**Kick-off: four-wheel-drive robotic pool cleaner**

Owners of private pools want floor, walls and waterline cleaned without supervision. Our dealers need a corded robot for this: 30,000 a year.

**Use**
- Scrub and vacuum concrete, tile and vinyl. Climb vertical walls to the waterline.
- Travel at 12 m/min or more. Clear drain covers 12 mm high that pass between the wheels.
- Take in debris up to 12 mm across and hold back 0.15 mm grit. Filter at least 10 m³/h.
- Hold 3.5 litres and 1 kg (10 N) of wet debris.
- The owner empties the filter and changes the brushes without tools. A dealer renews wheel bearings with a screwdriver.

**Limits**
- Storage shelf: 480 wide, 540 long, 330 mm high, lid shut.
- Mass 11 kg at most, drained.
- It is lifted out by hand full of water: 150 N on its carrying point. The full filter is lifted with up to 50 N.
- Chlorinated water and full sun.
- IP68, continuous immersion at 3 m. A 12 mm test finger must not reach the pump's moving parts.

**Must connect to**
- Our present supply: 28 V DC at the robot, 150 W rated, never more than 6.7 A. The floating cable is 8 mm thick, with plus, minus and data cores.

**Commercial**
- Works cost below €210, without supply box and cable. Tooling is budgeted separately.
- Retail versions differ in accent colour on top; everything else stays common.

**Who makes it**
We are a pool-equipment company with our own assembly hall, test tanks and toolroom. Regular suppliers cover castings, sheet metal, machined and sintered parts, plastics, rubber, foam, textiles, springs, extrusions, motors and electronics.

**Design reasoning**

**What the wall demands**

The floor is easy; the wall sets the layout. A drained robot of about 10 kg must weigh almost nothing in water, so I plan for about 2.5 N of remaining weight, using closed-cell foam. Two front blocks of 0.20 litre, two rear ones of 0.26, two of 0.15 beside the filter well and a small one in the carrying bar make 1.24 litres, or 12 N of lift.

The pump's jet must supply the rest. I estimate 3 to 5 N of thrust. An upright pump would fit under 330 mm, but on a wall all its thrust presses inward. With wet friction of 0.5 that holds 1.5 to 2.5 N: at best the robot would hang on, with nothing left to climb. Lying flat, the pump wouldn't press at all. I tilt it so that the jet leaves rearward and 22 degrees away from the surface: 93 per cent of the thrust pushes the robot up the wall and 37 per cent holds it on. When the robot backs, the jet works against it, so the controller throttles the pump.

**Two motors for four wheels and two brushes**

A motor at each wheel would need four gearboxes and four rotating seals. The cost aim rules that out. One gear motor a side sits midway between axles 264 mm apart. Its 32-tooth pinion drives two equal intermediate gears, one forward and one aft. On each of their shafts a 17-tooth pinion turns a 94-tooth ring moulded into the wheel. The same pinion, placed in the front ring, drives the brush, so no brush motor is needed.

The ratio is 94/17 = 5.53. At 120 rpm the 216 mm wheels turn at 21.7 rpm, which is 14.7 m/min. The brushes turn at 120 rpm; at 102 mm diameter their tips run at 38 m/min, so they scrub instead of rolling.

Each motor gives 0.4 N m. With a tenth lost in wet gears and 0.1 N m for the brush, the wheels get (0.36 − 0.1) × 5.53 = 1.4 N m a side, or 27 N for the robot. Grip will run out before torque does. At the 1.2 N m peak, one pinion may carry everything: 1.2/0.017 = 71 N. Over 14.5 mm of face, module 2 and a form factor of 0.3, that is 8 MPa; acetal teeth last at about 20. The ring's ASA teeth are to be tested for wear. Gears and bushes run in water, so I avoid nylon there, because it swells.

The gear's centre is 43 mm from the motor's face. A 40 N tooth load would bend the shaft there with 1.7 N m. A plain bush in the seal carrier's nose, beside the gear, takes that load.

**One dry room**

Three separately sealed motors and a board box would need sealed leads between them. I put both drives, the pump motor and the board in one T-shaped housing, closed from below by a tray with an endless gasket and 23 screws. The openings are two drive carriers, the pump carrier and the cable plug. The twelve motor screws also pass through the carriers, so each gets a bonded seal. That is many leak paths, and every block is leak-tested before it goes into a robot.

At 3 m the water presses with 0.03 MPa. The tray's widest sealed strip is 74 mm and 3 mm thick: 0.03 × 74²/(2 × 3²) = 9 MPa with its edges held, against about 70 for glass-filled polypropylene in a short test; its creep is to be worked out.

The pump motor takes 4.3 A × 28 V = 120 W and gives 0.3 N m × 293 rad/s = 88 W, so 32 W must leave as heat. Through a 4 mm plastic carrier of about 3,000 mm² the drop would be over 100 K. The pump carrier is therefore stainless 316, wet outside, with the motor screwed on metal to metal; I expect a rise of about 15 K. Its O-ring groove, flat-sided pilot and posts suit metal injection moulding better than machining at this volume, though 66 mm across is large for that process.

**Water's way through**

Behind the brushes is a slot 220 mm wide and about 18 mm long. Water rises through a duct on the canister's front, pushes past a silicone flap and leaves through 100 micron cloth. The canister's floor slopes at 22 degrees, parallel to the pump barrel beneath it, so the tilt costs little volume. Its inside is about 19,300 mm² in side view and 213 mm wide: 4.1 litres. The duct is also the door, and swings down for emptying.

The propeller is 64 mm across. A slotted guard lies before it and a tube with vanes and two rings behind. The largest gap is 8.3 mm.

**Plastics, colours and wear**

At 30,000 a year nearly every piece is injection moulded. Frame, body, lid and wheels are ASA for sun and chlorine. The frame and tray shrink differently, so one peg fixes the tray, while the second peg and the four screws lie in slots that point at it, with 0.8 mm of play each way.

The lid carries two pods and a rear hood as separate screwed mouldings. Accent colours then change without touching the lid's tool. Two-colour moulding would tie the whole lid to each version.

All four wheels are alike. Each runs on an HDPE bush over an acetal stub axle, held by one screw under a snap cap. The brush is an EPDM mat, wrapped round its core and hooked on by hand.

**Cable and current**

The cable passes a moulded sleeve in the rear wall and a clamp on the frame, whose front edge takes the cable's moulded stop, then plugs into the side of the pump barrel. A pull ends at the clamp, not at the plug. The board caps the total at 6.3 A by chopping the pump, so the wheels keep their peak current. In the same way its controller holds the average over ten seconds to 5.3 A, or 148 W.

**Putting it together**

Guards, axles, bushes and the wheels' pinions go on the frame first, then the brushes on their centre support and the brushes' pinions. The tested block rises in from below on its pegs. Intermediate gears, pump guard and propeller follow, then the cable, already plugged into the block, is clamped. The body with its floats drops on and takes four screws from below. Flow tube, outlet surround, wheels, canister and lid finish it.

**Check against the brief**

- Size: met. 430 mm wide with wheel play, 480 long, 290 high, against 480, 540 and 330.
- Mass: not shown. 9.5 kg specified; my estimate by groups is 10.1 of the 11 allowed, too close for a guess, so a sum by pieces is due.
- Speed: met, 14.7 m/min against 12.
- Scrubbing concrete, tile and vinyl: to be tested.
- Drain covers: met up to 335 mm wide. Between the wheel guards the lowest rigid points are the brush cores' hooks, at 14 mm; the guards' own rims, close beside the wheels, reach down to 11. Higher rims would widen the way by only 10 mm, because the wheels' own flanges stand 345 mm apart, and would bare the ring gears. Whether wider covers occur is for the buyer to say; if so, the guards must change.
- Debris of 12 mm: met. The intake's lip stands 16 mm off the floor and the slot is 18 mm.
- Grit of 0.15 mm: to be tested. The cloth holds it, but two 4 mm drain holes in the filter well let a little water past the cloth, as does the play round the pump guard, and the joints round canister and door may leak too. The holes need valves and the guard a seal; neither is in the model yet.
- Flow of 10 m³/h: to be tested. I estimate 12 to 15.
- Capacity: met, 4.1 litres against 3.5. Carrying 1 kg in it: to be tested.
- Climbing to the waterline: to be tested. At 3 N of thrust, jet and grip carry only 3 × (0.93 + 0.5 × 0.37) = 3.3 N. Without the two blocks beside the filter well the robot would weigh 5 N and slide down. Their 0.30 litre of foam, at 0.15 kg a litre, takes off 0.30 × 0.85 × 9.8 = 2.5 N and leaves 2.5 N. Only 0.8 N is then to spare, and the 2.5 N is a plan, so a prototype must be weighed in water before the amount is fixed. At the waterline, 0.08 litre of robot in the air uses up the 0.8 N; the thrust needed there is to be worked out. These two blocks can be made longer or shorter without touching the body's mould.
- Lifting, 150 N: to be tested. The bar lies 146 mm ahead of the front pair of body screws, so those two take about 280 N, nearly twice the load; they and the bar need a pull test.
- Canister lift, 50 N: the handle reaches 23 MPa under a central point load. Plain polypropylene yields at about 30, and that margin of 1.3 is too thin for a load that can fall on a foot, so the handle is of glass-filled polypropylene, which bears about 70, three times the stress. Its screws and the cage are to be tested.
- IP68 at 3 m: to be tested.
- Test finger: met, 8.3 mm at most against 12.
- Supply: not shown. At rated load 4.3 + 2 × 0.5 + 0.03 (board) = 5.33 A, 149 W of 150, leaves no room for measuring error, so the board's 5.3 A must be set lower. With a dirty filter I estimate 4.7 A for the pump, which would make 160 W in all, over the supply's rating; so the board holds the lasting total to 5.3 A by chopping the pump, at some cost in flow and in thrust, of which the climb has little to spare. That is to be tested, and so is the board's 6.3 A limit, at the start and with a jammed propeller. The 8 mm cable and its three cores fit clamp and plug.
- Sun and chlorine: ageing to be tested, above all of the acetal, which chlorine attacks. The latch spring's 304 steel can pit and must become 316.
- Filter without tools: met, by button, handle and thumb catch. Hooking the brush mat on by hand: to be tested.
- Wheel bearings with a screwdriver: to be tested. It takes the wheel off, but the bush is pressed in and must be pushed out. If that takes a press, the fit must be eased.
- Accent colours: met, by pods and hood.
- Volume: the processes suit 30,000 a year; mould cavities and assembly time are to be worked out.
- Cost: not costed; the €210 needs a priced parts list. Two drive motors, one wheel, one pinion in six places and a single metal carrier serve it.

Some weak spots must still be mended. The lid keeps sharp inside creases behind its nose and wings and at the feet of its hinge cheeks and posts, which need radii. The outlet surround's two screw wells shut off in the mould at only 0.6 degrees, so that steel will wear first; they need 3. The two blocks beside the filter well hang by the grip of one post each, 11 mm above the intermediate gears, because the frame's side wall barely reaches under them; a ledge must be added, and the grip tested with aged foam.

design.py (build123d, millimetres) builds the pieces and their assembly, and ends with product, the parts list, where each made piece names the folder of its shop programs. Part 1 of 3:

FILE: design.py
"""Four-wheel-drive robotic pool cleaner. x across, y rearward from the front axle, z up from the floor."""
import functools
import math

from build123d import *


CUT, KEEP = Mode.SUBTRACT, Mode.INTERSECT
SIDES = (1, -1)
WALL = 3
CORNER, ROOT = WALL / 2, WALL / 4  # inside radii: between walls, and at the foot of ribs and bosses
DRAFT = math.tan(math.radians(1))
SLIGHT = math.tan(math.radians(0.6))  # ribs, bores and teeth
SHUT_OFF = math.tan(math.radians(3))  # edges of slots, where the mould's halves meet
SEAM, LID_GAP = 0.6, 0.3
GATE_SINK = 0.7  # room for the vestige of a gate

# Running gear
WIDTH, WHEELBASE, WHEEL_R = 429, 264, 108
MODULE, RING_TEETH, PINION_TEETH, GEAR_TEETH, BACKLASH = 2, 94, 17, 32, 0.4
RING_CENTRES = MODULE * (RING_TEETH - PINION_TEETH) / 2
GEAR_CENTRES = MODULE * GEAR_TEETH
BRUSH_R, BLADES, BRUSH_IN, BRUSH_OUT = 51, 26, 11, 139
BRUSH_Z = BRUSH_R - 1  # the floor bends each blade as it passes
BRUSH_Y = -math.sqrt(RING_CENTRES**2 - (WHEEL_R - BRUSH_Z) ** 2)
MOTOR_Y, MOTOR_Z = WHEELBASE / 2, 70
_span = math.hypot(MOTOR_Y, WHEEL_R - MOTOR_Z)
IDLER_ANGLE = math.acos((_span**2 + RING_CENTRES**2 - GEAR_CENTRES**2) / (2 * _span * RING_CENTRES)) - math.atan2(WHEEL_R - MOTOR_Z, MOTOR_Y)
IDLER_Y, IDLER_Z = RING_CENTRES * math.cos(IDLER_ANGLE), WHEEL_R + RING_CENTRES * math.sin(IDLER_ANGLE)
AXLES = (0, WHEELBASE)
IDLERS = (IDLER_Y, WHEELBASE - IDLER_Y)
SPOKE_ANGLE = -5

# Pump axis (u across, v up, w rearward from the motor's face)
PUMP_TILT, PUMP_Y, PUMP_Z = 22, 246, 114
PUMP = Plane(origin=(0, PUMP_Y, PUMP_Z), x_dir=(-1, 0, 0), z_dir=(0, math.cos(math.radians(PUMP_TILT)), math.sin(math.radians(PUMP_TILT))))

# Hull: at each height its half outline (x, y), from the nose round to the tail
HULL = {
    90: [(0, -104), (70, -99), (120, -90), (148, -80), (162, -62), (166, -20), (166, 70), (166, 150), (165, 220), (163, 288), (149, 343), (81, 358), (0, 360)],
    177: [(0, -101), (70, -95), (117, -84), (142, -72), (157, -52), (163, -15), (164, 70), (163, 150), (159, 220), (156, 284), (140, 334), (76, 346), (0, 348)],
    190: [(0, -93), (70, -87), (113, -77), (136, -63), (152, -42), (160, -8), (163, 70), (162, 150), (157, 220), (153, 282), (138, 331), (75, 343), (0, 345)],
    292: [(0, -66), (62, -60), (100, -50), (120, -38), (135, -20), (142, 8), (146, 75), (142, 150), (134, 214), (127, 262), (112, 297), (62, 307), (0, 309)],
}
DECK_LOW, DECK_HIGH = 195, 249
DECK_RISE = [(66, 226), (123, 237), (187, 244), (277, DECK_HIGH)]
DECK_STEP_Y = 48
SKIRT_Z, LEG_Z, BAY_Z = 148, 93, 160
BAY_EDGE = [(146, 85), (142, 116), (133, 139), (114, 154), (82, BAY_Z)]
BAY_RIM, RIM_PROUD = (4, 2.7), 0.6  # the bead round the arch: its width at the sides and at the top
HOLE_FRONT, HOLE_REAR, HOLE_HALF = -71, -39, (84, 101)  # hand hole behind the carrying bar
NOTCH = [(122, -110), (85, -29, 6), (0, -42, 280)]
SMILE, SMILE_LEDGE = (82, 208, 196.5), 1.6  # the curved ledge under the lid's nose: half width, z at its ends and in the middle
COVER_HALF, COVER_FLOOR = (74, 91), 163

# Lid top: y, crown z, dome half width, z at the dome's foot, z in the valley, z at the wing's ridge, at x 132, and at x 176
TOP = [
    (-100, 160, 6, 159, 156, 170, 160, 120),
    (-75, 183, 6, 182, 179, 199, 188, 150),
    (-57, 198, 6, 197, 193, 214, 204, 165),
    (-38, 213, 9, 211, 207, 227, 217, 179),
    (-26, 231, 24, 219, 214, 233, 223, 185),
    (-14, 246, 38, 226, 221, 238, 227, 190),
    (0, 258, 48, 233, 229, 242, 231, 194),
    (25, 271, 58, 244, 241, 249, 237, 201),
    (60, 281, 66, 256, 252, 257, 246, 213),
    (100, 285, 70, 263, 260, 262, 253, 225),
    (160, 285, 70, 268, 265, 266, 259, 235),
    (220, 279, 66, 268, 266, 266, 260, 241),
    (280, 270, 60, 265, 263, 263, 259, 243),
    (345, 258, 54, 256, 255, 255, 252, 238),
]
VALLEY_X, RIDGE_X = 88, 110

# Rear fender: at each x its arch (y, z)
FENDER = {
    120: [(176, 140), (186, 180), (208, 220), (255, 240), (296, 228), (316, 188), (322, 140)],
    150: [(152, 140), (175, 182), (211, 220), (262, 237), (308, 227), (338, 190), (349, 140)],
    166: [(132, 140), (166, 180), (210, 215), (264, 233), (314, 223), (348, 188), (363, 140)],
    178: [(124, 140), (162, 175), (209, 207), (264, 225), (315, 216), (351, 184), (367, 140)],
}
FENDER_X = 175
FENDER_MOUTH = [(136, 138), (169, 171), (213, 201), (264, 218), (312, 209), (345, 180), (363, 138)]
SCOOP = {206: (158, 100, 126), 218: (151, 84, 166), 252: (141, 52, 222)}  # z: deepest x, from y, to y
DIMPLE = {213: (152, 112, 134), 221: (144, 98, 154), 252: (136, 76, 186)}  # the finger's place in the scoop

# Pods: y, x and z of the inboard rim, z of the crown, x and z of the outboard rim
POD = [(30, 109, 251, 251.5, 114, 249.5), (42, 104, 254, 260, 120, 249), (60, 99, 257, 269, 127, 248.5), (88, 96, 261, 275, 128, 254), (120, 98, 265.5, 276, 126, 260), (145, 106, 267, 273, 123, 263), (162, 114, 266.5, 267, 119, 265)]
POD_FACET = [(117.5, 72, 4), (125.4, 62, 1), (124.6, 120, 1), (118.5, 108, 6)]
POD_SCREWS = [(112, 68, 250), (113, 112, 255)]  # x, y, z of the head

# Rear hood: y, half width, foot z, crown z
HOOD = [(208, 119, 261, 290), (244, 121, 260, 290), (280, 118, 259, 283), (309, 99, 257, 269)]
HOOD_PANEL = [(86, 230, 6), (130, 222), (130, 320), (66, 320)]
HOOD_SCREWS = [(74, 246, 258), (-74, 246, 258)]

# Latch button: half outline
SHIELD = [(0, -30, 7), (23, -20, 25), (33, -2, 3), (0, 0, 150)]
SHIELD_LAND = [(0, 223, 6), (30, 238), (30, 210)]  # x, z: blunts its lower rim, inside the lid

# Lid hinge and latch
HINGE_X, HINGE_Y, HINGE_Z, HINGE_PIN, LID_OPEN = 40, 333, 261, 6, 105
HINGE_SCREWS = [(HINGE_X + s * 13.5, 301) for s in SIDES]
HINGE_FOOT, HINGE_HALF, FORK_HALF, PIN_GROOVE = 4, 20, 7, 15
LATCH_Y, LATCH_Z, LATCH_PIN, LATCH_HALF, LATCH_SWING = 5, 246, 5, 1.8, 6
LATCH_SCREW_X, RETAINER_Z, RETAINER_TOP, BUTTON_Z = 22, 210, 236, 234
CATCH_Z, CATCH_SLOPE, CATCH_GAP = 191.3, math.tan(math.radians(10)), 0.6  # undercut, so that a pull on the lid draws the hook in
SPRING_Y, SPRING_D, SPRING_WIRE, SPRING_FITTED, SPRING_FREE = -15, 8, 0.7, 14, 19

# Air vents, x and y, in the rear deck and in the lid under the hood's lip
VENT_D, DECK_VENTS, LID_VENTS = 5, [(12, 308)], [(7, 214)]

# Filter well, side view (y, z)
WELL = [(18, 260), (22, 31), (78, 31, 6), (92, 106, 12), (224, 108, 30), (290, 135, 6), (292, 260)]
WELL_HALF, HUMP_R, ARCH_R = 120, 43, 38.5
SHELF_HALF, SHELF_Y, SHELF_V = 49.5, 250, 9
WELL_RIB = [(127.5, 16.8, 6), (127.5, 212, 4), (170, 212), (170, 400)]  # half outline of the lid's rib, which shuts the well
DRAIN = (60, 62)
INTAKE = [(-110, 29, 6), (110, 29, 6), (110, 47.5, 6), (-110, 47.5, 6)]
COLLAR, COLLAR_HIGH, LEAD_IN = [(112, 26.8, 5), (112, 49.9, 5)], 10, 1.2  # half outline of the collar that the canister's duct slips over
GUIDE_X, GUIDE_PLAY, REST = 45, 1.2, (90, 104, 120)  # ribs that steer the canister onto the collar, and those that it rests on: x, from y, to y

# Fastenings of the body and its floats
BODY_SCREWS = [(80, 62, 25), (100, 235, 89)]  # x, y, z of the head
COVER_SCREW, COVER_SEAT, FLOAT_PEG_X = (50, -84), 176, 25
FLOAT_POSTS = [(78, -6, DECK_LOW - WALL, 20), (86, 304.5, DECK_HIGH - WALL, 30), (141.5, 32, DECK_LOW - WALL, 20)]  # front, rear and side: x, y, z, length
FLOAT_LEDGE = 110

# Frame
FRAME_X, FRAME_Z, FRAME_TOP, FRAME_REAR, FRAME_BEND = 157, 25, SKIRT_Z - SEAM, 345, 63
BAY_HALF, BAY_WALL_Y, BOSS_X = 145, 3, 171
MOTOR_OPENING = [(152.6, 87, 2), (152.6, 178, 2), (96, 180, 8), (84, 226, 10), (56, 298, 10)]
TRAY_SCREWS, TRAY_PEGS, SLOT_PLAY = [(136, 78), (140, 262)], [(0, 76), (120, 76)], 0.8  # the first peg sets the tray; the second, and the screws, lie in slots that point at it
SUPPORT_SCREW, GUSSET_Y = (11.5, 13), 276
CABLE_D, CABLE_X, CLAMP_Y, CLAMP_Z, CLAMP_HALF, CLAMP_T, STOP_LENGTH = 8, 120, 256, 51, 10, 4.2, 10
SLEEVE_Y, SLEEVE_Z, SLEEVE_RISE, SLEEVE_BEND, SLEEVE_TAIL = FRAME_REAR - 0.6, 130, (50, 88), 30, 60  # the cable's slope in the wall and at the tip
CLAMP_GAP, SLOT_LEAN = 0.85 * CABLE_D, 3.5
TRAY_DRAINS, DRAIN_WIDE = [(143, 100, 118), (143, 123, 141), (143, 146, 164), (60, 185, 225), (74, 185, 225)], 7  # x, from y, to y

# Wheels, in x from the centre plane
WHEEL_X, TYRE_HALF, TREADS, SEAT_R, FLANGE_R, LIP_R, CAP_R = 177, 17, 18, 100.5, 104, 93.6, 15.5
TYRE_X = WHEEL_X + TYRE_HALF
AXLE_D, AXLE_END, MOUNT_SCREW_R, GUARD_R, RETAINER_R, KEY_R, TYRE_STRETCH = 22, 25.4, 20, 97, 13.4, 6, 1
RIM_R, RIM_WIDE, FLANGE_RISE = 102.3, 4.5, 0.25  # the inboard flange, which keeps the tyre on and laps over the guard
RETAINER_FLAT, RETAINER_WAIST = RETAINER_R - 0.8 - GATE_SINK, 1.35
WHEEL_BUSH_R, WHEEL_BUSH_Z, AXLE_ROOT = 13, 23.5, 1
PINION_X, PINION_FACE, SHAFT_D, HEX, BUSH_D = 176.5, 15, 16, 12, 22
GEAR_X, GEAR_FACE = 141.5, 10.5
CORE_X, CORE_LENGTH, CORE_R, CORE_BUSH_X = 8, 134, 31, 9.6
MAT_T, MAT_STRETCH, MAT_GAP = 2.6, 0.7, 1.6
HOOKS, HOOK_Y, HOOK_SIZE, HOOK_HIGH = (16, 48, 80, 112), 7.2, (2.6, 10), 4.6  # along the mat, and to each side of its joint
BRUSH_ANGLE = math.degrees(math.atan2(BRUSH_Z - WHEEL_R, BRUSH_Y))
GUARD_ANGLES = ((BRUSH_ANGLE + math.degrees(IDLER_ANGLE)) / 2, 180 - math.degrees(IDLER_ANGLE))  # front and rear: each guard is symmetric about that line

# Motor block
RIM_Z, GROOVE_Z, GASKET_HIGH, GASKET_FITTED = 35, 26, 4, 3.1
CROSS_R, CROSS_X, BARREL_R = 31, 108, 37.5
SEAL_LINE = [(106.5, MOTOR_Y - 30.2, 2.4), (106.5, MOTOR_Y + 30.2, 2.4), (37, MOTOR_Y + 30.2, 6), (37, 279.5, 2.4)]
FLANGE = [(134, MOTOR_Y - 22, 6), (134, MOTOR_Y + 22, 6), (108, MOTOR_Y + 43, 8), (50, MOTOR_Y + 43, 6), (50, 293, 12)]
FLANGE_SCREWS = [(0, 94), *[(s * x, y) for s in SIDES for x, y in ((34, 94), (67, 94), (99, 94), (128, 118), (128, 146), (99, 170), (64, 170), (45, 186), (45, 238), (45, 270), (20, 287.5))]]
CARRIER_X, CARRIER_EAR, CARRIER_NECK, CARRIER_BORE, CARRIER_FLOOR = 104, 35, 48, 52, 4
MOTOR_SHAFT, SHAFT_FLAT, SEAL_D, SEAL_W = 8, 3.2, 19, 7  # seats for rotary shaft seals 8 x 19 x 7
DRIVE_SCREW_R, PUMP_SCREW_R, MOTOR_BOSS, BOSS_HIGH = 17.5, 18, 25, 2  # motor faces: four M4 on 35 or 36 round a centring boss
GUARD_SCREW_X, GUARD_THREAD = 27, 6
NOSE_END, NOSE_BUSH = 26, (10, 5.5, 15)  # seat for a flanged plain bush 8 x 10 x 5.5, flange 15
PIN_D, PIN_LENGTH, PIN_AT = 3, 20, 30  # the cross pin of a motor pinion, from the motor's face
CRADLE_Y, SADDLE_Y = 171.5, 176  # ribs under and over the pump motor's tail
DRIVE_LENGTH, DRIVE_SHAFT_LENGTH, PUMP_LENGTH, PUMP_SHAFT_LENGTH, PUMP_R, SHAFT_THREAD = 82, 42, 95, 30, 31.5, 9
PLUG_Y, PLUG_Z, PLUG_X, PLUG_D, PLUG_EAR = 212, 56, 48, 16, 15
BOARD_SIZE, BOARD_Y, BOARD_Z, BOARD_T = (62, 96), 222, 33, 1.6
VOLTS = 28
BOARD_HOLES = [(x, y) for x in (-26.5, 26.5) for y in (-43.5, 43.5)]
SOCKETS = {"J1": (23, 8), "J2": (21, -21), "J3": (-21, -21), "J4": (-23, 8)}  # supply, left drive, right drive, pump

# Outlet, along the pump axis
PUMP_SPIGOT_R, SPIGOT_FLAT, PUMP_RING_R, RING_CORD = 25, 22.5, 29.25, 2.5  # grooves for ISO 3601 O-rings
GUARD_W, TUBE_W, COLUMN_X, COLUMN_END, TUBE_R, BORE_R = 17, 55, 40.5, 100, 36.5, 33.6
OUTLET_Y, PROPELLER_R, PROPELLER_PITCH, HUB_W, BLADE_W, BLADE_SWEEP = 368, 32, 55, 14, 68, 42

# Canister
DOOR_Y, DOOR_HALF, DOOR_Z = (24, 52), 114.5, (31, 222)
CAGE = [(52, 222), (52, 50), (76, 51), (87, 111), (124, 111.5), (284, 176.2), (283, 212)]
CAGE_HALF, CAGE_WALL, MESH_T = (113, 104), 2.5, 0.3
FLAP = [(-92, -49, 4), (92, -49, 4), (92, 6, 4), (-92, 6, 4)]
FLAP_PEGS, FLAP_HOLE, FLAP_Z, FLAP_T, FLAP_ROOT, FLAP_OPEN = (-75, -25, 25, 75), 3.2, 210, 1.5, 6, 60
HANDLE_X, HANDLE_Y, HANDLE_Z, HANDLE_HIGH = 66, 112, 229, 34
PIVOT_X, PIVOT_Y, PIVOT_Z, KNUCKLE_R, DOOR_OPEN = 105.5, 58, 42.5, 5.5, 100  # the door's hinge
TONGUE_Y, TONGUE_Z, TONGUE_HALF, TONGUE_BEND = (40, 84), 229, 12, 6.5  # the door's catch: root and tip, its upper face
BRIDGE_Y, BARB_HIGH = (60, 68), 2.6
HOLD_DOWNS, HOLD_GAP = [(88, 50, DOOR_Z[1]), (88, HANDLE_Y, HANDLE_Z - 2)], 0.5  # where posts under the lid keep the canister on its collar


# ---------------------------------------------------------------- shapes that many pieces share


def both(half):
    """A closed outline from its right half."""
    return [*half, *[(-p[0], *p[1:]) for p in half[::-1] if p[0]]]


def outline(corners, grow=0.0):
    """A closed wire through corners (u, v) or (u, v, radius), moved outward by grow."""
    points = [Vector(*c[:2]) for c in corners]
    hand = math.copysign(1, sum(a.cross(b).Z for a, b in zip(points, points[1:] + points[:1])))
    bends = []
    for k, corner in enumerate(corners):
        a, b = (points[k] - points[k - 1]).normalized(), (points[(k + 1) % len(points)] - points[k]).normalized()
        p = points[k] + Vector(a.Y + b.Y, -a.X - b.X) * (hand * grow / (1 + a.dot(b)))
        turn = math.atan2(a.cross(b).Z, a.dot(b)) * hand
        r = max(corner[2] + math.copysign(1, turn) * grow, 0.3) if len(corner) > 2 and corner[2] else 0
        run = r * math.tan(abs(turn) / 2)
        bends.append((p - a * run, p + (b - a).normalized() * (r / math.cos(turn / 2) - r), p + b * run) if r else (p,))
    edges = []
    for bend, following in zip(bends, bends[1:] + bends[:1]):
        edges += [Edge.make_three_point_arc(*bend)] if len(bend) > 1 else []
        edges.append(Edge.make_line(bend[-1], following[0]))
    return Wire(edges)


def oblong(u0, u1, v0, v1, r=0):
    return [(u0, v0, r), (u1, v0, r), (u1, v1, r), (u0, v1, r)]


def cross(u, v, arm, half):
    """The outline of two crossed ribs."""
    return [(u + p.real, v + p.imag) for k in range(4) for p in (complex(*c) * 1j**k for c in ((arm, -half), (arm, half), (half, half)))]


def tapered(corners, w0, w1, grow0=0.0, grow1=0.0, on=Plane.XY):
    """A drafted prism from w0 to w1 along the plane's normal; its outline grows by grow0 and grow1 at the two ends."""
    if grow0 == grow1:
        return Solid.extrude(Face(on.offset(w0) * outline(corners, grow0)), on.z_dir * (w1 - w0))
    return Solid.make_loft([on.offset(w) * outline(corners, g) for w, g in ((w0, grow0), (w1, grow1))], ruled=True)


def post(u, v, w0, w1, d, draft=0.0, on=Plane.XY):
    """A round boss or hole of diameter d at w0, which widens by draft a side toward w1."""
    base = Plane(on.from_local_coords((u, v, w0)), on.x_dir, on.z_dir * math.copysign(1, w1 - w0))
    length = abs(w1 - w0)
    return Solid.make_cone(d / 2, d / 2 + draft * length, length, base) if draft else Solid.make_cylinder(d / 2, length, base)


def pilot(u, v, mouth, end, d, on=Plane.XY):
    """A cored hole that is d across at its middle and narrows from its mouth."""
    return post(u, v, mouth, end, d + abs(end - mouth) * SLIGHT, -SLIGHT, on)


def turned(profile, on=Plane.XY):
    """A profile (radius, height) or (radius, height, corner radius) revolved about the plane's normal."""
    return on * Solid.revolve(Face(Plane.XZ * outline(profile)), 360, Axis.Z)


def slab(corners, half, on=Plane.XY):
    """A plate that drafts both ways from its middle."""
    return tapered(corners, 0, half, 0, -half * DRAFT, on).fuse(tapered(corners, -half, 0, -half * DRAFT, 0, on))


def wedge(half, z0, z1, lean, y0=-140, y1=400):
    """All between two side faces that stand half from the centre plane at z0 and lean out going up."""
    return tapered(both([(half, z0), (half + lean * (z1 - z0), z1)]), -y1, -y0, on=Plane.XZ)


def loaf(r, depth, w0, w1, on):
    """A round top on drafted sides."""
    return tapered(both([(r + depth * SLIGHT * 1.2, -depth), (r - r * SLIGHT * 1.2, r, r - 2)]), w0, w1, on=on)


def mirrored(spots):
    return [(s * x, *rest) for s in SIDES for x, *rest in spots]


def ring_of(shape, count, start=0):
    return [shape.rotate(Axis.Z, start + 360 * k / count) for k in range(count)]


def pair_of(shape):
    return [shape, shape.mirror(Plane.YZ)]


def curve(points, like=None, closed=False):
    """A spline through points, paced like another row so that the rows loft evenly."""
    like = [Vector(*p) for p in like or points]
    pace = [0.0]
    for a, b in zip(like, like[1:] + like[:closed]):
        pace.append(pace[-1] + (b - a).length)
    return Edge.make_spline([Vector(*p) for p in points], periodic=closed, parameters=pace)


def shut(*runs):
    """A closed wire of edges and points, with straight lines across the gaps."""
    ends = [(r @ 0, r @ 1) if isinstance(r, Edge) else (Vector(*r),) * 2 for r in runs]
    edges = []
    for run, (_, a), (b, _) in zip(runs, ends, ends[1:] + ends[:1]):
        edges += [run] if isinstance(run, Edge) else []
        edges += [Edge.make_line(a, b)] if (b - a).length > 1e-6 else []
    return Wire(edges)


def between(rows, at):
    """The row at a place between given rows, on curves that never overshoot them."""
    rates = [[(v - u) / (b[0] - a[0]) for u, v in zip(a, b)] for a, b in zip(rows, rows[1:])]
    slopes = [rates[0], *([2 * p * q / (p + q) if p * q > 0 else 0 for p, q in zip(a, b)] for a, b in zip(rates, rates[1:])), rates[-1]]
    k = max(i for i, row in enumerate(rows[:-1]) if row[0] <= at or i == 0)
    h = rows[k + 1][0] - rows[k][0]
    t = (at - rows[k][0]) / h
    return [(1 + 2 * t) * (1 - t) ** 2 * a + t * (1 - t) ** 2 * h * p + t * t * (3 - 2 * t) * b + t * t * (t - 1) * h * q for a, b, p, q in zip(rows[k], rows[k + 1], slopes[k], slopes[k + 1])]


def inset(points, by, closed=False):
    """Points of a curve moved to its left."""
    out = []
    for k, p in enumerate(points):
        a, b = (points[k - 1], points[(k + 1) % len(points)]) if closed else (points[max(k - 1, 0)], points[min(k + 1, len(points) - 1)])
        way = ((Vector(*p) - Vector(*a)).normalized() if a != p else Vector()) + ((Vector(*b) - Vector(*p)).normalized() if b != p else Vector())
        way = way.normalized()
        out.append((p[0] - way.Y * by, p[1] + way.X * by))
    return out


def sharp(part, where=lambda p: True, inside=True, bend=40):
    """The edges along which a part's faces meet in an inside corner, or else an outside one, of more than bend degrees; where picks them by their middles."""
    beside, found = {}, []
    for face in part.faces():
        for edge in face.edges():
            beside.setdefault(edge, []).append(face)
    for edge, faces in beside.items():
        if len(faces) == 2 and where(middle := edge @ 0.5):
            a, b = (face.normal_at(middle) for face in faces)
            if a.get_angle(b) > bend and (a.cross(b).dot(edge % 0.5) < 0) == inside:
                found.append(edge)
    return found


def at_height(*levels):
    return lambda p: any(abs(p.Z - z) < 0.01 for z in levels)


# ---------------------------------------------------------------- the skin; wall > 0 gives the room inside it


@functools.cache
def hull(wall=0):
    loop = lambda half: [*half, *[(-x, y) for x, y in half[-2:0:-1]]]
    like = [Vector(*p) for p in loop(HULL[177])]
    steps = [(b - a).length for a, b in zip(like, like[1:] + like[:1])]
    rows = []
    for z, half in HULL.items():
        p = [Vector(x, y, z - (wall if z == min(HULL) else wall / 3)) for x, y in inset(loop(half), wall, closed=True)]
        rates = [(b - a) / h for a, b, h in zip(p, p[1:] + p[:1], steps)]
        ways = [(rates[k - 1] * steps[k] + rates[k] * steps[k - 1]) / (steps[k] + steps[k - 1]) for k in range(len(p))]
        rows.append(Wire([Edge.make_bezier(p[k - 1], p[k - 1] + ways[k - 1] * steps[k - 1] / 3, p[k] - ways[k] * steps[k - 1] / 3, p[k]) for k in range(len(p))]))
    return Solid.make_loft(rows, ruled=True)


@functools.cache
def below_deck(drop=0):
    """All that lies under the seam between body and lid."""
    rise = [(y + 0.6 * drop, z - drop) for y, z in DECK_RISE]
    side = shut((-130, 10), (-130, DECK_LOW - drop), (DECK_STEP_Y + 0.6 * drop, DECK_LOW - drop), curve(rise), (390, DECK_HIGH - drop), (390, 10))
    side = Face(side)
    side = side.fillet_2d(CORNER + drop, [v for v in side.vertices() if abs(v.X - DECK_STEP_Y - 0.6 * drop) < 0.01])
    return Solid.extrude(Plane.YZ.offset(-200) * side, (400, 0, 0))


@functools.cache
def below_top(wall=0):
    """All that lies under the lid's top: dome, ledge, valley, flank and wing on each side."""
    sections = []
    for y in (-100, -85, -70, -56, -44, -34, -25, -15, -3, 12, 32, 58, 90, 128, 170, 214, 258, 302, 345):
        _, crown, half, foot, valley, ridge, wing, edge = between(TOP, y)
        half, high = half - wall * min((crown - foot) / 25, 0.6), crown - foot
        at = lambda x, z: (x, y + 0.7 * wall, z - wall)
        dome = [(-1, 0.08), (-0.84, 0.52), (-0.5, 0.88), (0, 1), (0.5, 0.88), (0.84, 0.52), (1, 0.08)]
        runs = {s: [
            [at(s * half, foot + 0.08 * high), at(s * (half + 5), foot + 0.03 * high - 0.1)],
            [at(s * (half + 5), foot + 0.03 * high - 0.1), at(s * (half + 7), foot - 0.05 * high - 0.2)],
            [at(s * (half + 7), foot - 0.05 * high - 0.2), at(s * (half + 7 + VALLEY_X) / 2, 0.6 * (foot - 0.05 * high - 0.2) + 0.4 * valley), at(s * VALLEY_X, valley)],
            [at(s * VALLEY_X, valley), at(s * RIDGE_X, ridge)],
            [at(s * RIDGE_X, ridge), at(s * (132 - wall / 4), wing), at(s * (176 - wall / 2), edge)]] for s in SIDES}
        chain = [run[::-1] for run in runs[-1][::-1]] + [[at(u * half, foot + v * high) for u, v in dome]] + runs[1]
        wings = [(0, 0), (1, 0), (3, 0)]
        paces = [wings[::-1], *[None] * 4, dome, *[None] * 4, wings]
        edges = [curve(run, pace or [(k, 0) for k in range(len(run))]) for run, pace in zip(chain, paces)]
        sections.append(shut(*edges, at(176, 100), at(-176, 100)))
    return Solid.make_loft(sections)


def bow(half, y, z, full):
    """An arc across the robot that falls back 10 at the half width full."""
    back = y + 10 * (half / full) ** 2
    return Edge.make_three_point_arc((half, back, z), (0, y, z), (-half, back, z))


def hand_hole(wall=0):
    """The opening behind the carrying bar."""
    def level(z, shrink, bulge):
        rear, front = [bow(full - shrink + wall, y, z, full) for full, y in zip(HOLE_HALF, (HOLE_REAR - bulge + wall, HOLE_FRONT - wall + shrink / 10))]
        return shut(rear, front.reversed())
    return Solid.make_loft([level(BAY_Z - (2 if wall else 6), 10, 7), level(DECK_LOW - 7 - wall / 2, 2, 5), level(DECK_LOW + 3, 0, -1)], ruled=True)


def lid_notch(wall=0):
    """The gap between the lid's wings, over the hand hole."""
    half, high, low = SMILE
    smile = shut(Edge.make_three_point_arc((-half, high), (0, low), (half, high)), (half, DECK_LOW - 12), (-half, DECK_LOW - 12))
    ledge = Solid.extrude(Face(Plane.XZ * smile), (0, -60, 0)) - tapered(both(NOTCH), DECK_LOW - 13, 245, -0.9 - SMILE_LEDGE, 3.5 - SMILE_LEDGE)
    gap = tapered(both(NOTCH), DECK_LOW - 10, 245, wall - 0.7, wall + 3.5)
    return gap if wall else gap - ledge


def cover_pocket(grow=0):
    """The bed of the handle cover in the carrying bar."""
    def level(z, half, rear):
        return shut(bow(half, rear, z, HOLE_HALF[1]), (-half, -120, z), (half, -120, z))
    low = COVER_FLOOR - (grow + 2 if grow > 0 else 0)
    bed = Solid.make_loft([level(low, COVER_HALF[0] + grow, HOLE_FRONT - 3.1 + 1.4 * grow), level(200, COVER_HALF[1] + grow, HOLE_FRONT - 2.3 + 1.4 * grow)], ruled=True)
    return bed if grow > 0 else bed.fillet(CORNER, sharp(bed, lambda p: p.Z < 199 and p.Y > -119, inside=False))


@functools.cache
def fender(wall=0):
    arches = [Plane.YZ.offset(x - wall / 3) * shut(curve([(y, z - wall * (z == 140)) for y, z in inset(arch, -wall)], FENDER[166])) for x, arch in FENDER.items()]
    return Solid.make_loft(arches) & tapered([(100, 120), (FENDER_X - wall + 0.5, 120), (FENDER_X - wall - 1.5, 250), (100, 250)], -400, 0, on=Plane.XZ)


def scoop(rows, wall=0):
    """A hollow in the flank, under the lid's edge."""
    levels = []
    for z, (deep, y0, y1) in rows.items():
        y0, y1, x, z = y0 - wall, y1 + wall, deep - 0.8 * wall, z - 0.7 * wall
        run = y1 - y0
        levels.append(shut(curve([(172, y0 - 8, z), (x + 5, y0 + 0.12 * run, z), (x, y0 + 0.4 * run, z), (x + 4, y0 + 0.75 * run, z), (172, y1 + 14, z)], [(k, 0) for k in range(5)])))
    return Solid.make_loft(levels)


def pod_skin(wall=0):
    def section(y, inner, inner_z, crown, outer, outer_z):
        inner, outer, paces = inner + wall, outer - wall, (0, 0.14, 0.42, 0.78, 1)
        heights = (inner_z - wall / 2, 0.35 * inner_z + 0.65 * crown - wall, crown - wall, 0.35 * outer_z + 0.65 * crown - wall, outer_z - wall / 2)
        return shut(curve([(inner + u * (outer - inner), y, z) for u, z in zip(paces, heights)], [(u, 0) for u in (0, 0.2, 0.45, 0.75, 1)]), (outer + 0.5, y, 235 - wall), (inner - 0.5, y, 235 - wall))
    first, last = POD[0][0] + 3 * wall, POD[-1][0] - 3 * wall
    return Solid.make_loft([section(*between(POD, y)) for y in (first, *[row[0] for row in POD[1:-1]], last)])


def hood_skin(wall=0):
    shape = [(-1, 0), (-0.84, 0.54), (-0.55, 0.94), (0, 1), (0.55, 0.94), (0.84, 0.54), (1, 0)]
    rows = [(y - (k == 0) * wall / 3 - (k == len(HOOD) - 1) * wall, *rest) for k, (y, *rest) in enumerate(HOOD)]
    return Solid.make_loft([shut(curve([(u * (half - wall / 2), y, foot + v * (crown - foot) - wall) for u, v in shape], shape), (half - wall / 2, y, 240 - wall), (wall / 2 - half, y, 240 - wall)) for y, half, foot, crown in rows])


def bay_arch(wider=0, higher=0):
    edge = [Vector(x + wider * x / BAY_EDGE[0][0], z + higher * z / BAY_Z) for x, z in BAY_EDGE]
    right = Edge.make_spline(edge, tangents=[(-0.08, 1), (-1, 0)])
    return Solid.extrude(Face(Plane.XZ.offset(20) * shut(right, right.mirror(Plane.YZ).reversed())), (0, -110, 0))


def under_skirt():
    return tapered([(-130, 5), (-130, LEG_Z), (-52, LEG_Z), (-30, SKIRT_Z), (390, SKIRT_Z), (390, 5)], -200, 200, on=Plane.YZ)


# ---------------------------------------------------------------- body, lid and trim


def well(wall=0):
    """The filter well, with the hump over the pump barrel and the shelf that closes it round the pump guard."""
    sides = wedge(WELL_HALF + wall, 20, 270, DRAFT)
    hump = loaf(HUMP_R - wall, 70, -150 + wall, GUARD_W + WALL + 0.5 - wall, PUMP) & Solid.make_box(200, 300, 300, Plane((-100, 104 + wall, 0)))
    shelf = tapered(oblong(-60, 60, -90, SHELF_V - wall), -60, 120, on=PUMP) & tapered(oblong(-SHELF_HALF, SHELF_HALF, SHELF_Y, 330), 100, 160, 0.7 - wall, -0.35 - wall)
    room = tapered(WELL, -130, 130, wall, wall, Plane.YZ) & sides
    return room.fillet(CORNER + wall / 2, sharp(room, lambda p: p.Z < WELL[0][1] - 1, inside=False)) - hump - shelf


def outlet_arches():
    """The ways of the pump guard through the well, and of the flow tube through the tail."""
    section = both([(49, -70), (48, 7, 3), (ARCH_R, 9), (ARCH_R - 0.4, ARCH_R, ARCH_R - 10)])
    return [post(0, 0, GUARD_W - 2, TUBE_W + 18, 2 * TUBE_R + 1, on=PUMP), tapered(section, TUBE_W + 20, 150, on=PUMP)]


def canister_guides():
    """Ribs in the well: at its sides and behind the duct they steer the canister onto the collar, and on the shelf they bear the cage."""
    floor, rear, near, (x, *span) = DOOR_Z[0] - 1, DOOR_Y[1] + GUIDE_PLAY, DOOR_HALF + 1 + GUIDE_PLAY, REST
    blade = lambda u, high: tapered([(u - 0.7 - high * SLIGHT, floor), (u + 0.7 + high * SLIGHT, floor), (u + 0.7, floor + high), (u - 0.7, floor + high)], -200, 0, on=Plane.XZ)
    side = Solid.make_loft([Plane.XY.offset(z) * outline(oblong(u, WELL_HALF + 2, 38 - half, 38 + half)) for z, u, half in ((floor, near, 1.3), (60, near + 0.4, 1), (90, WELL_HALF + 1.6, 0.7))], ruled=True)
    ramp = tapered([(rear, floor), (rear + 0.2, 42), (rear + 7, 48), (rear + 10, 48), (rear + 13, floor)], 0, 60, on=Plane.YZ) & blade(GUIDE_X, 18)
    rest = tapered(oblong(x - 0.9, x + 0.9, *span), 105, CAGE[3][1] + 0.1, 0.1, 0)
    return [rib for shape in (side, ramp, rest) for rib in pair_of(shape)]


@functools.cache
def make_body():
    def crisp(p):
        """The step of the bead round the arch, the dimple's crease, and the narrow pockets under the shelf."""
        bead, dimple = p.Z < COVER_FLOOR - 0.1 and p.Y < HOLE_FRONT - 6, abs(p.X) > 148 and 100 < p.Y < 135 and p.Z < 215
        return bead or dimple or (HUMP_R - WALL - 1 < abs(p.X) < SHELF_HALF - 1 and p.Y > SHELF_Y and PUMP.to_local_coords(p).Y < SHELF_V - 1)
    with BuildPart() as room:
        add([hull(WALL), *pair_of(fender(WALL))])
        add(below_deck(WALL), mode=KEEP)
        add([hand_hole(WALL), cover_pocket(WALL), *pair_of(scoop(SCOOP, WALL)), *pair_of(scoop(DIMPLE, WALL))], mode=CUT)
    with BuildPart() as body:
        add([hull(), *pair_of(fender())])
        add(hull(-RIM_PROUD) & bay_arch(*BAY_RIM))
        add(below_deck(), mode=KEEP)
        add(under_skirt(), mode=CUT)
        add(room.part, mode=CUT)
        add(well(WALL) & below_deck(1))
        add([post(x, y, z + WALL, 113, 8.5, DRAFT) for x, y, z in mirrored(BODY_SCREWS[1:])])
        add([hand_hole(), cover_pocket(), well(), *pair_of(scoop(SCOOP))], mode=CUT)
        add(pair_of(scoop(DIMPLE)), mode=CUT)
        add(bay_arch(), mode=CUT)
        add(pair_of(Solid.extrude(Face(Plane.YZ.offset(FENDER_X - 4.5) * shut(curve(FENDER_MOUTH))), (12, 0, 0))), mode=CUT)
        fillet(sharp(body, lambda p: not (crisp(p) or at_height(SKIRT_Z)(p)), bend=55), CORNER)
        add(outlet_arches(), mode=CUT)
        add([post(x, y, z - length, z + 1, 7.5, DRAFT) for x, y, z, length in mirrored(FLOAT_POSTS)])
        add([post(x, y, DECK_HIGH - 14, DECK_HIGH - 2, 7.5, DRAFT) for x, y in mirrored(HINGE_SCREWS)])
        add([post(x, y, 45, 30, 8.5, DRAFT) for x, y, _ in mirrored(BODY_SCREWS[:1])])
        add(Solid.make_loft([Plane.XY.offset(DOOR_Z[0] + z) * outline(both(COLLAR), grow) for z, grow in ((-1, 0), (COLLAR_HIGH - 4, -0.1), (COLLAR_HIGH, -LEAD_IN))], ruled=True))
        add(canister_guides())
        add([post(x, y, COVER_SEAT, COVER_FLOOR - 1, 12.4, DRAFT) for x, y in mirrored([COVER_SCREW])])
        fillet(sharp(body, lambda p: (abs(p.X) < WELL_HALF + 2 or math.dist((abs(p.X), p.Y), FLOAT_POSTS[2][:2]) < 5) and not crisp(p), bend=55), ROOT)
        add(tapered(INTAKE, 20, DOOR_Z[0] + COLLAR_HIGH + 1, 0.1, -0.25), mode=CUT)
        add(tapered([(-5, CATCH_Z + 5 * CATCH_SLOPE), (1, CATCH_Z - CATCH_SLOPE), (1, DECK_LOW - 1), (-5, DECK_LOW - 1)], -3.5, 3.5, on=Plane.YZ))  # catch of the latch
        add(tapered(oblong(-5, 5, 0, 13, 1), DECK_LOW - 6, DECK_LOW + 2), mode=CUT)
        add(tapered([(-2, DECK_LOW + 1), (1, DECK_LOW - 3.5), (1, DECK_LOW + 1)], -3.8, 3.8, on=Plane.YZ), mode=CUT)  # its lead-in
        add([post(x, y, DECK_HIGH - 5, DECK_HIGH + 1, VENT_D) for x, y in mirrored(DECK_VENTS)], mode=CUT)
        add([post(x, y, DOOR_Z[0] + 1, FRAME_Z, 4) for x, y in mirrored([DRAIN])], mode=CUT)
        add([pilot(x, y, z, z + 17.5, 3.1) for x, y, z in mirrored(BODY_SCREWS)], mode=CUT)
        add([post(s * FLOAT_PEG_X, COVER_SCREW[1], COVER_FLOOR + 12, COVER_FLOOR - 1, 3.6, DRAFT) for s in SIDES])
        add([post(x, y, COVER_SEAT - WALL, BAY_Z - 1, 7.6, DRAFT) for x, y in mirrored([COVER_SCREW])], mode=CUT)
        add([post(x, y, COVER_SEAT - WALL, COVER_SEAT, 3.9) for x, y in mirrored([COVER_SCREW])], mode=CUT)
        add([post(x, y, z - length - 1, z, 3.5, -SLIGHT) for x, y, z, length in mirrored(FLOAT_POSTS)], mode=CUT)
        add([pilot(x, y, DECK_HIGH + 1, DECK_HIGH - 15, 2.8) for x, y in mirrored(HINGE_SCREWS)], mode=CUT)
    return body.part


def make_handle_cover():
    x, y = COVER_SCREW
    with BuildPart() as room:
        add(hull(WALL) & below_deck(WALL))
        add([post(s * x, y, COVER_SEAT, DECK_LOW, 7, SLIGHT) for s in SIDES], mode=CUT)
    with BuildPart() as cover:
        add(hull() & below_deck() & cover_pocket(-0.4))
        add(room.part, mode=CUT)
        fillet(sharp(cover), 1.2)
        add([pilot(s * x, y, COVER_SEAT, DECK_LOW - 2.5, 2.8) for s in SIDES], mode=CUT)
    return cover.part


def hinge_fork(low=0, high=0.3):
    """Two cheeks, whose horns come down on the bracket's foot when the lid is open; their faces draw in by low at the bottom and by high at the top."""
    drop, turn = HINGE_Z - DECK_HIGH - HINGE_FOOT, math.radians(LID_OPEN)
    horn = [(t * math.cos(turn) + drop * math.sin(turn), t * math.sin(turn) - drop * math.cos(turn)) for t in (9, 13)]
    side = [(-41, 0.5 - drop), (drop - 0.5, 0.5 - drop, drop - 0.6), (drop - 0.6, 1), *horn, (-1, horn[1][1], 4), (-24, 8), (-65, 8), (-65, 7.3)]
    rib = tapered([(HINGE_Y + y, HINGE_Z + z, *r) for y, z, *r in side], 0, 60, on=Plane.YZ)
    cheek = lambda s: [(HINGE_X + s * x, z) for x, z in ((2.4 + low, 250), (FORK_HALF - low, 250), (FORK_HALF - high, 278), (2.4 + high, 278))]
    return [rib & tapered(cheek(s), -400, 0, on=Plane.XZ) for s in SIDES]


def hinge_bore():
    return pilot(HINGE_Y, HINGE_Z, HINGE_X + FORK_HALF, HINGE_X - FORK_HALF, HINGE_PIN + 0.3, Plane.YZ)


@functools.cache
def make_lid():
    trim_screws = mirrored(POD_SCREWS) + HOOD_SCREWS
    rib_y = WELL_RIB[0][1]
    by_rib = lambda p: (abs(p.X) > WELL_HALF and 0 < p.Y < 260 or rib_y - 3 * (abs(p.X) > RIDGE_X) < p.Y < rib_y + 3) and not below_deck(-1).is_inside(p)
    with BuildPart() as room:
        add(hull(WALL) & below_top(WALL))
        add(lid_notch(WALL), mode=CUT)
        fillet(sharp(room, lambda p: p.Y > DECK_STEP_Y and p.Z > DECK_LOW, inside=False, bend=42), 0.3 * WALL)  # between top and skirt
        add([post(x, y, z, z + 20, 7.5, DRAFT) for x, y, z in trim_screws], mode=CUT)
        add([post(s * LATCH_SCREW_X, LATCH_Y + 1, RETAINER_TOP, 270, 7, SLIGHT) for s in SIDES], mode=CUT)
        add(pair_of(tapered(oblong(3.4, 5.4, LATCH_Y - 2, LATCH_Y + 5), LATCH_Z + LATCH_PIN / 2 + 0.3, 270, 0, 0.3)), mode=CUT)
        add([rib for cheek in hinge_fork(0.52, 0.22) for rib in pair_of(cheek)], mode=CUT)  # the cheeks run on under the lid as ribs
        add([tapered(cross(x, y, 7, 0.65), z + HOLD_GAP, z + 45, 0, 45 * SLIGHT) for x, y, z in mirrored(HOLD_DOWNS)], mode=CUT)
        add(tapered(both(WELL_RIB), 190, 290, 0.7, 1.7) - tapered(both(WELL_RIB), 190, 290, -0.7, -1.7), mode=CUT)
    with BuildPart() as lid:
        add(hull() & below_top())
        add(lid_notch(), mode=CUT)
        add(pair_of(tapered(oblong(HINGE_X - 3.2, HINGE_X + 3.2, HINGE_Y - 29, 330), 245, 275, 0, 0.5)), mode=CUT)
        add([lug for cheek in hinge_fork() for lug in pair_of(cheek)])
        add(room.part, mode=CUT)
        add(below_deck(-LID_GAP) - tapered(oblong(-131, 131, 15, 30), DECK_LOW, DECK_LOW + 2) - tapered(oblong(-100, 100, 35, 125), 215, 250), mode=CUT)  # it rests on the front of its rib, and its posts reach into the well
        fillet(sharp(lid, by_rib, bend=45), ROOT)
        add([post(x, y, 270, 290, VENT_D) for x, y in mirrored(LID_VENTS)], mode=CUT)
        add(tapered(both(SHIELD), 218, 280, 0.5, 0.7), mode=CUT)
        add(pair_of(tapered(oblong(HINGE_X - HINGE_HALF, HINGE_X + HINGE_HALF, 310, 330), 245, DECK_HIGH + HINGE_FOOT + 0.5, 0.6, 0.4)), mode=CUT)
        add(pair_of(hinge_bore()), mode=CUT)
        add([post(x, y, z - 1, z + 20, 3.2) for x, y, z in trim_screws], mode=CUT)
        add([pilot(s * LATCH_SCREW_X, LATCH_Y + 1, RETAINER_TOP, RETAINER_TOP + 20, 2.75) for s in SIDES], mode=CUT)
    return lid.part


@functools.cache
def make_left_pod():
    with BuildPart() as room:
        add(pod_skin(2))
        add([post(x, y, 240, 290, 6, SLIGHT) for x, y, _ in POD_SCREWS], mode=CUT)
    with BuildPart() as pod:
        add(pod_skin())
        add(tapered(POD_FACET, 235, 285) - pod_skin().translate((0, 0, -0.6)), mode=CUT)
        add(room.part, mode=CUT)
        add(below_top(), mode=CUT)
        add([pilot(x, y, z + 4, z + 18, 2.3) for x, y, z in POD_SCREWS], mode=CUT)
    return pod.part


def make_right_pod():
    with BuildPart() as pod:
        add(mirror(make_left_pod(), Plane.YZ, mode=Mode.PRIVATE))
    return pod.part

def make_hood():
    with BuildPart() as room:
        add(hood_skin(WALL))
        add([post(x, y, 250, 295, 6.5, SLIGHT) for x, y, _ in HOOD_SCREWS], mode=CUT)
    with BuildPart() as hood:
        add(hood_skin())
        add(pair_of(tapered(HOOD_PANEL, 250, 295, -0.5, 0.5) - hood_skin().translate((0, 0, -0.8))), mode=CUT)
        add(tapered([(200, 240), (HOOD[-1][0] - 0.1, 240), (HOOD[-1][0] - 1.5, 300), (200, 300)], -130, 130, on=Plane.YZ), mode=KEEP)
        add(room.part, mode=CUT)
        add(below_top(), mode=CUT)
        add(pair_of(tapered(both([(FORK_HALF, 299), (FORK_HALF + 2.5, 320)]), 250, 285, 0.2, 0.8).translate((HINGE_X, 0, 0))), mode=CUT)  # for the hinges
        add([pilot(x, y, z + 4, z + 23.5, 2.3) for x, y, z in HOOD_SCREWS], mode=CUT)
    return hood.part


def make_button():
    """A screw holds its boss on the lever, which two ribs straddle."""
    ribs = pair_of(tapered(oblong(LATCH_HALF + 0.4, LATCH_HALF + 1.7, SPRING_Y + 1, SPRING_Y + 11), BUTTON_Z, 260, 0, 0.28))
    with BuildPart() as button:
        add(tapered(both(SHIELD), 215, 280, 0.25, -0.45) & below_top(-1))
        add(tapered(both(SHIELD), 215, 280, -2.8, -2.1) - tapered(both(SHIELD), 215, 280, -3.6, -4.3) - below_top(-0.4), mode=CUT)
        add(below_top(1.6) - post(0, SPRING_Y, BUTTON_Z, 260, 6.2, SLIGHT).fuse(*ribs), mode=CUT)
        add(tapered(both(SHIELD_LAND), 0, 40, on=Plane.XZ), mode=CUT)
        add(pilot(0, SPRING_Y, BUTTON_Z - 1, BUTTON_Z + 7, 2.3), mode=CUT)
    return button.part


def make_latch_lever():
    y, z, hook = SPRING_Y, RETAINER_Z + WALL + SPRING_FITTED, lambda u: (u, CATCH_Z - CATCH_GAP - u * CATCH_SLOPE)
    side = [(y, BUTTON_Z), (y, z), (y + 7, z), (0.85, 222, 3), hook(0.85), hook(-3), (-3, 190), (4.8, 180, 0.6), (6.3, 180, 0.6), (6.3, 201), (LATCH_Y + 5, LATCH_Z + 5, 4.8), (LATCH_Y - 5, LATCH_Z + 5, 4.5), (y + 5, BUTTON_Z)]
    with BuildPart() as lever:
        add(slab(side, LATCH_HALF, Plane.YZ))
        add(post(0, y, z, BUTTON_Z, SPRING_D + 0.4) & slab(oblong(y - 5, y + 5, z, BUTTON_Z), 5, Plane.YZ))
        add([post(LATCH_Y, LATCH_Z, s * 1.5, s * 8, LATCH_PIN, -SLIGHT, Plane.YZ) for s in SIDES])
        add([post(LATCH_Y, LATCH_Z, 0, s * 9, 2, SLIGHT, Plane.YZ) for s in SIDES], mode=CUT)
        add(pilot(0, y, z - 1, BUTTON_Z + 1, 3.2), mode=CUT)
    return lever.part


def make_latch_retainer():
    top, slot = RETAINER_Z + WALL, LATCH_PIN / 2 + 0.15
    cheek = [(LATCH_Y - 8, top - 1), (LATCH_Y + 8, top - 1), (LATCH_Y + 5.5, LATCH_Z + 2.4), (LATCH_Y + slot + 0.1, LATCH_Z + 2.4), (LATCH_Y + slot, LATCH_Z - slot, slot - 0.1),
             (LATCH_Y - slot, LATCH_Z - slot, slot - 0.1), (LATCH_Y - slot - 0.1, LATCH_Z + 2.4), (LATCH_Y - 5.5, LATCH_Z + 2.4)]
    with BuildPart() as retainer:
        add(tapered(both([(8, SPRING_Y - 7, 4), (30, -2, 4), (30, 15, 4)]), RETAINER_Z, top, 0, -0.1))
        add(pair_of(tapered(cheek, 0, 10, on=Plane.YZ) & tapered([(LATCH_HALF + 0.2, RETAINER_Z), (5.8, RETAINER_Z), (5.4, 250), (LATCH_HALF + 0.6, 250)], -30, 30, on=Plane.XZ)))
        add([post(s * LATCH_SCREW_X, LATCH_Y + 1, RETAINER_TOP, top - 1, 12.5, DRAFT) for s in SIDES])
        add(post(0, SPRING_Y, top + 3, top - 1, 6, DRAFT))
        add([post(s * LATCH_SCREW_X, LATCH_Y + 1, RETAINER_TOP - WALL, RETAINER_Z - 1, 8, DRAFT) for s in SIDES], mode=CUT)
        add([post(s * LATCH_SCREW_X, LATCH_Y + 1, RETAINER_Z, RETAINER_TOP + 1, 3.9) for s in SIDES], mode=CUT)
        add(tapered(oblong(-LATCH_HALF - 0.2, LATCH_HALF + 0.2, 0.8, 11), RETAINER_Z - 1, top + 1), mode=CUT)  # its ends stop the lever
    return retainer.part


def make_latch_spring():
    """The room that its coils take when fitted."""
    with BuildPart() as spring:
        with BuildSketch():
            Circle(SPRING_D / 2)
            Circle(SPRING_D / 2 - SPRING_WIRE, mode=CUT)
        extrude(amount=SPRING_FITTED)
    return spring.part


def make_hinge_bracket():
    """Origin on the deck, under the pin."""
    high, screws = HINGE_Z - DECK_HIGH, [(x - HINGE_X, y - HINGE_Y) for x, y in HINGE_SCREWS]
    with BuildPart() as bracket:
        add(tapered(both([(HINGE_HALF, -37, 4), (HINGE_HALF, -11, 4), (8, 14.5, 4)]), 0, HINGE_FOOT, 0, -0.1))
        add(tapered([(-34, 3), (14, 3), (4.5, high + 7, 6.8), (-4, high + 7, 6.8)], -5, 5, on=Plane.YZ) & wedge(2.1, 0, 25, -SLIGHT))
        add(post(0, high, -5, 5, HINGE_PIN + 0.3, on=Plane.YZ), mode=CUT)
        add([post(x, y, -1, 6, 3.9) for x, y in screws], mode=CUT)
    return bracket.part


def make_front_float():
    """Lies between the deck and the wall behind the brushes. The seven floats leave the robot about 2.5 N heavy in water, so that it can climb."""
    low = FRAME_TOP + 0.3 - FLOAT_POSTS[0][2]
    with BuildPart() as block:
        add(Solid.make_loft([Plane.XY.offset(z) * outline(oblong(-half, half, front, rear, 4)) for z, half, front, rear in ((low, 65, 5, 20), (-26, 65.4, -19.4, 20.4), (0, 66, -20, 21))], ruled=True))
        add(post(0, 0, 1, -21, 7.6, -DRAFT), mode=CUT)
    return block.part


def make_rear_float():
    """Lies between the deck and a rib of the frame."""
    low = FLOAT_LEDGE + 0.3 - FLOAT_POSTS[1][2]
    with BuildPart() as block:
        add(Solid.make_loft([Plane.XY.offset(z) * outline(oblong(-half, half, front, rear, 4)) for z, half, front, rear in ((low, 27, -9.8, 35), (-61, 26, -8.8, 31.5), (0, 25, -8, 9))], ruled=True))
        add(post(0, 0, 1, -32, 8, -DRAFT), mode=CUT)
    return block.part


def make_side_float():
    """Hangs on its post under the deck, beside the filter well; the frame's side wall reaches only 0.3 mm under it. There is room behind it for a longer one."""
    low = FRAME_TOP + 0.3 - FLOAT_POSTS[2][2]
    with BuildPart() as block:
        add(tapered(oblong(-13.5, 13.5, -15, 115, 4), low, 0, 0, -0.4))
        add(post(0, 0, 1, -21, 7.6, -DRAFT), mode=CUT)
    return block.part


def make_handle_float():
    with BuildPart() as block:
        add(tapered(both([(42, -7, 3), (42, 7, 3)]), 0, 17, 0, -0.4))
        add([post(s * FLOAT_PEG_X, 0, -1, 13, 3.6, -DRAFT) for s in SIDES], mode=CUT)
    return block.part


# ---------------------------------------------------------------- frame


def tub(wall=0):
    def side(x, tuck):
        front, rear, low = -83 + tuck + wall, FRAME_REAR - tuck - wall, FRAME_Z + wall
        r, top = FRAME_BEND - wall, 160 + wall
        bend = Edge.make_three_point_arc((rear - r, low), (rear - r + r * math.sin(math.radians(44.5)), low + r - r * math.cos(math.radians(44.5))), (rear - r + r * math.sin(math.radians(89)), low + r - r * math.cos(math.radians(89))))
        leg = Edge.make_three_point_arc((front, LEG_Z + 2), (front + 2.6, 58), (front + 8, low))
        return Plane.YZ.offset(x) * shut(leg, bend, (rear + 1.3, top), (front - 2, top))
    corner = BAY_HALF + 1 - wall / 3
    shape = Solid.make_loft([side(-FRAME_X, 9), side(-corner, 0), side(corner, 0), side(FRAME_X, 9)], ruled=True)
    return shape & wedge(FRAME_X - 1.2 * wall, FRAME_Z - 5, 170, SLIGHT * wall / WALL) if wall else shape


def tray_slot(x, y, d, z0, z1):
    """A slot that points at the tray's middle peg, so that frame and tray may shrink differently."""
    slot = tapered(oblong(-d / 2 - SLOT_PLAY, d / 2 + SLOT_PLAY, -d / 2, d / 2, d / 2 - 0.1), z0, z1)
    return Location((x, y, 0), math.degrees(math.atan2(y - TRAY_PEGS[0][1], x - TRAY_PEGS[0][0]))) * slot


def cable_slot(top):
    """The outline of the cable sleeve's seat in the rear wall, about the cable."""
    return both([(7, -13, 5.9), (7 + (top + 13) * math.tan(math.radians(SLOT_LEAN)), top)])


def outlet_notch():
    return tapered(both([(48.3, 20), (48, -8, 3), (ARCH_R + 1, -9), (ARCH_R - 1, -ARCH_R, ARCH_R - 10)]), 80, 150, on=PUMP)


def mount_screws(axle):
    """Each screw's y and z round one axle."""
    start = GUARD_ANGLES[AXLES.index(axle)]
    return [(axle + MOUNT_SCREW_R * math.cos(a), WHEEL_R + MOUNT_SCREW_R * math.sin(a)) for a in (math.radians(start + 120 * k) for k in range(3))]


SHAFTS = [(BRUSH_Y, BRUSH_Z), *[(y, IDLER_Z) for y in IDLERS]]


def shaft_bores():
    return [post(y, z, BOSS_X + WALL, FRAME_X - 5, BUSH_D - 0.1, -SLIGHT, Plane.YZ) for y, z in SHAFTS]


@functools.cache
def make_frame():
    floor, screws = FRAME_Z + WALL, [p for axle in AXLES for p in mount_screws(axle)]
    (x, y, z), ledge = BODY_SCREWS[1], FLOAT_POSTS[1][0]
    bosses, clamp = mirrored([SUPPORT_SCREW, *TRAY_SCREWS]), [CABLE_X + s * CLAMP_HALF for s in SIDES]
    gusset = Solid.make_loft([Plane.XY.offset(w) * outline(oblong(u, FRAME_X - 1.5, GUSSET_Y - half, GUSSET_Y + half)) for w, u, half in ((floor - 1, 136, 1.9), (135, 148, 0.8))], ruled=True)
    with BuildPart() as frame:
        add(tub())
        add(tub(WALL), mode=CUT)
        add(tapered([(BAY_WALL_Y, FRAME_Z), (BAY_WALL_Y + 4.2, FRAME_Z), (BAY_WALL_Y + 2.9, 150), (BAY_WALL_Y + 1.3, 150)], -FRAME_X + 1, FRAME_X - 1, on=Plane.YZ))
        fillet(sharp(frame), CORNER)
        add(tapered([(-100, LEG_Z - SEAM), (-52, LEG_Z - SEAM), (-30, FRAME_TOP), (400, FRAME_TOP), (400, 200), (-100, 200)], -170, 170, on=Plane.YZ), mode=CUT)
        add(tapered(both([(BAY_HALF, -100), (BAY_HALF, -66), (153, -63), (153, BAY_WALL_Y, CORNER + 0.5)]), 10, 120, -0.15, 0.95), mode=CUT)
        add(tapered(INTAKE, FRAME_Z - 9, FRAME_Z + 1, 2.2, 2.6))
        add([post(u, v, floor + 12, floor - 1, 8.5, DRAFT) for u, v in bosses])
        add([post(s * x, y, z + WALL, floor - 1, 15, DRAFT) for s in SIDES])
        add([post(u, CLAMP_Y, CLAMP_Z, floor - 1, 8.5, DRAFT) for u in clamp])
        add([*pair_of(gusset), *pair_of(tapered(oblong(ledge - 0.8, ledge + 0.8, 320, 350), floor, FLOAT_LEDGE, 0.85, 0) & tub(1))])
        for shape in (*[post(a, WHEEL_R, BOSS_X, FRAME_X - 1, AXLE_D + 5.5, DRAFT, Plane.YZ) for a in AXLES], *[post(u, v, BOSS_X, FRAME_X - 1, 8.2, DRAFT, Plane.YZ) for u, v in screws],
                      *[post(u, v, BOSS_X, FRAME_X - 2, BUSH_D + 5.5, DRAFT, Plane.YZ) for u, v in SHAFTS]):
            add(pair_of(shape))
        add([seat for a in AXLES for seat in pair_of(post(a, WHEEL_R, BOSS_X + WALL, FRAME_X, AXLE_D + 0.15, -SLIGHT, Plane.YZ))], mode=CUT)
        fillet(sharp(frame, lambda p: p.Y > BAY_WALL_Y + WALL or abs(p.X) > FRAME_X - 1), ROOT)
        add(tapered(oblong(CABLE_X - 7, CABLE_X + 7, CLAMP_Y - 1.2, CLAMP_Y + 1.2), floor - 1, CLAMP_Z - CLAMP_GAP, 0.2, 0))
        add(tapered(oblong(CABLE_X - 0.9, CABLE_X + 0.9, CLAMP_Y - 5.2, CLAMP_Y + 5.2), floor - 1, CLAMP_Z - (CLAMP_GAP + CABLE_D) / 2, 0.2, 0))  # anvil under the clamp's teeth; the cable's stop bears on its end
        for shape in (*[pilot(u, v, BOSS_X + 1, FRAME_X, 3.1, Plane.YZ) for u, v in screws], *shaft_bores()):
            add(pair_of(shape), mode=CUT)
        add([tapered(INTAKE, FRAME_Z - 10, floor + 1, -0.15, 0.15), tapered(both(MOTOR_OPENING), 10, 60), outlet_notch()], mode=CUT)
        add([pilot(u, v, FRAME_Z - 1, floor + 13, 3.1) for u, v in bosses], mode=CUT)
        add([*[post(u, v, FRAME_Z - 1, floor + 1, 5.2) for u, v in (TRAY_PEGS[0], *mirrored([DRAIN]))], tray_slot(*TRAY_PEGS[1], 5.2, FRAME_Z - 1, floor + 1)], mode=CUT)
        add(post(0, BODY_SCREWS[0][1], floor - GATE_SINK - 0.3, floor + 1, 10, 0.5), mode=CUT)  # room for the vestige of the body's sprue
        add([post(s * x, y, z, FRAME_Z - 1, 10, DRAFT) for s in SIDES], mode=CUT)
        add([post(u, v, w - 1, w + 4, 4.3) for u, v, w in mirrored(BODY_SCREWS)], mode=CUT)
        add([post(u, CLAMP_Y, CLAMP_Z, floor, 3.25, -SLIGHT) for u in clamp], mode=CUT)
        add(tapered(cable_slot(20), -350, -335, on=Plane.XZ).translate((CABLE_X, 0, SLEEVE_Z)), mode=CUT)
    return frame.part


def make_centre_support():
    rear, foot, (x, y) = BAY_WALL_Y - 0.05, FRAME_Z - WALL, SUPPORT_SCREW
    keel = [(-30, foot), (-14, foot - 7), (y + 11, foot - 7), (y + 11, FRAME_Z), (rear, FRAME_Z)]
    side = [(BRUSH_Y - 31, foot, 28), *keel, (rear + 0.7, BRUSH_Z + 42, 4), (BRUSH_Y - 31, BRUSH_Z + 28, 28)]
    with BuildPart() as support:
        add(slab(side, 6, Plane.YZ))
        add(pair_of(tapered(side, 1.5, 7, -WALL - 0.1, -WALL, Plane.YZ)), mode=CUT)
        add(slab([(rear + 0.7, BRUSH_Z + 39), (rear + 1, 113), (-4, 113, 3), (-30, BRUSH_Z + 35)], WALL / 2, Plane.YZ))
        add(slab(oblong(rear, y + 11, foot - 0.4, FRAME_Z), x + 5.5, Plane.YZ))
        add(pair_of(post(BRUSH_Y, BRUSH_Z, 1, 7.5, SHAFT_D + 2.5, -DRAFT, Plane.YZ)))
        add(pair_of(post(BRUSH_Y, BRUSH_Z, 7, 24, SHAFT_D, -SLIGHT, Plane.YZ)))
        add(pair_of(post(BRUSH_Y, BRUSH_Z, 1.5, 25, SHAFT_D - 5.5, SLIGHT, Plane.YZ)), mode=CUT)
        add(pair_of(post(x, y, foot - 1, FRAME_Z + 1, 4.3)), mode=CUT)
        add(pair_of(post(x, y, foot - 1, foot, 8)), mode=CUT)
    return support.part
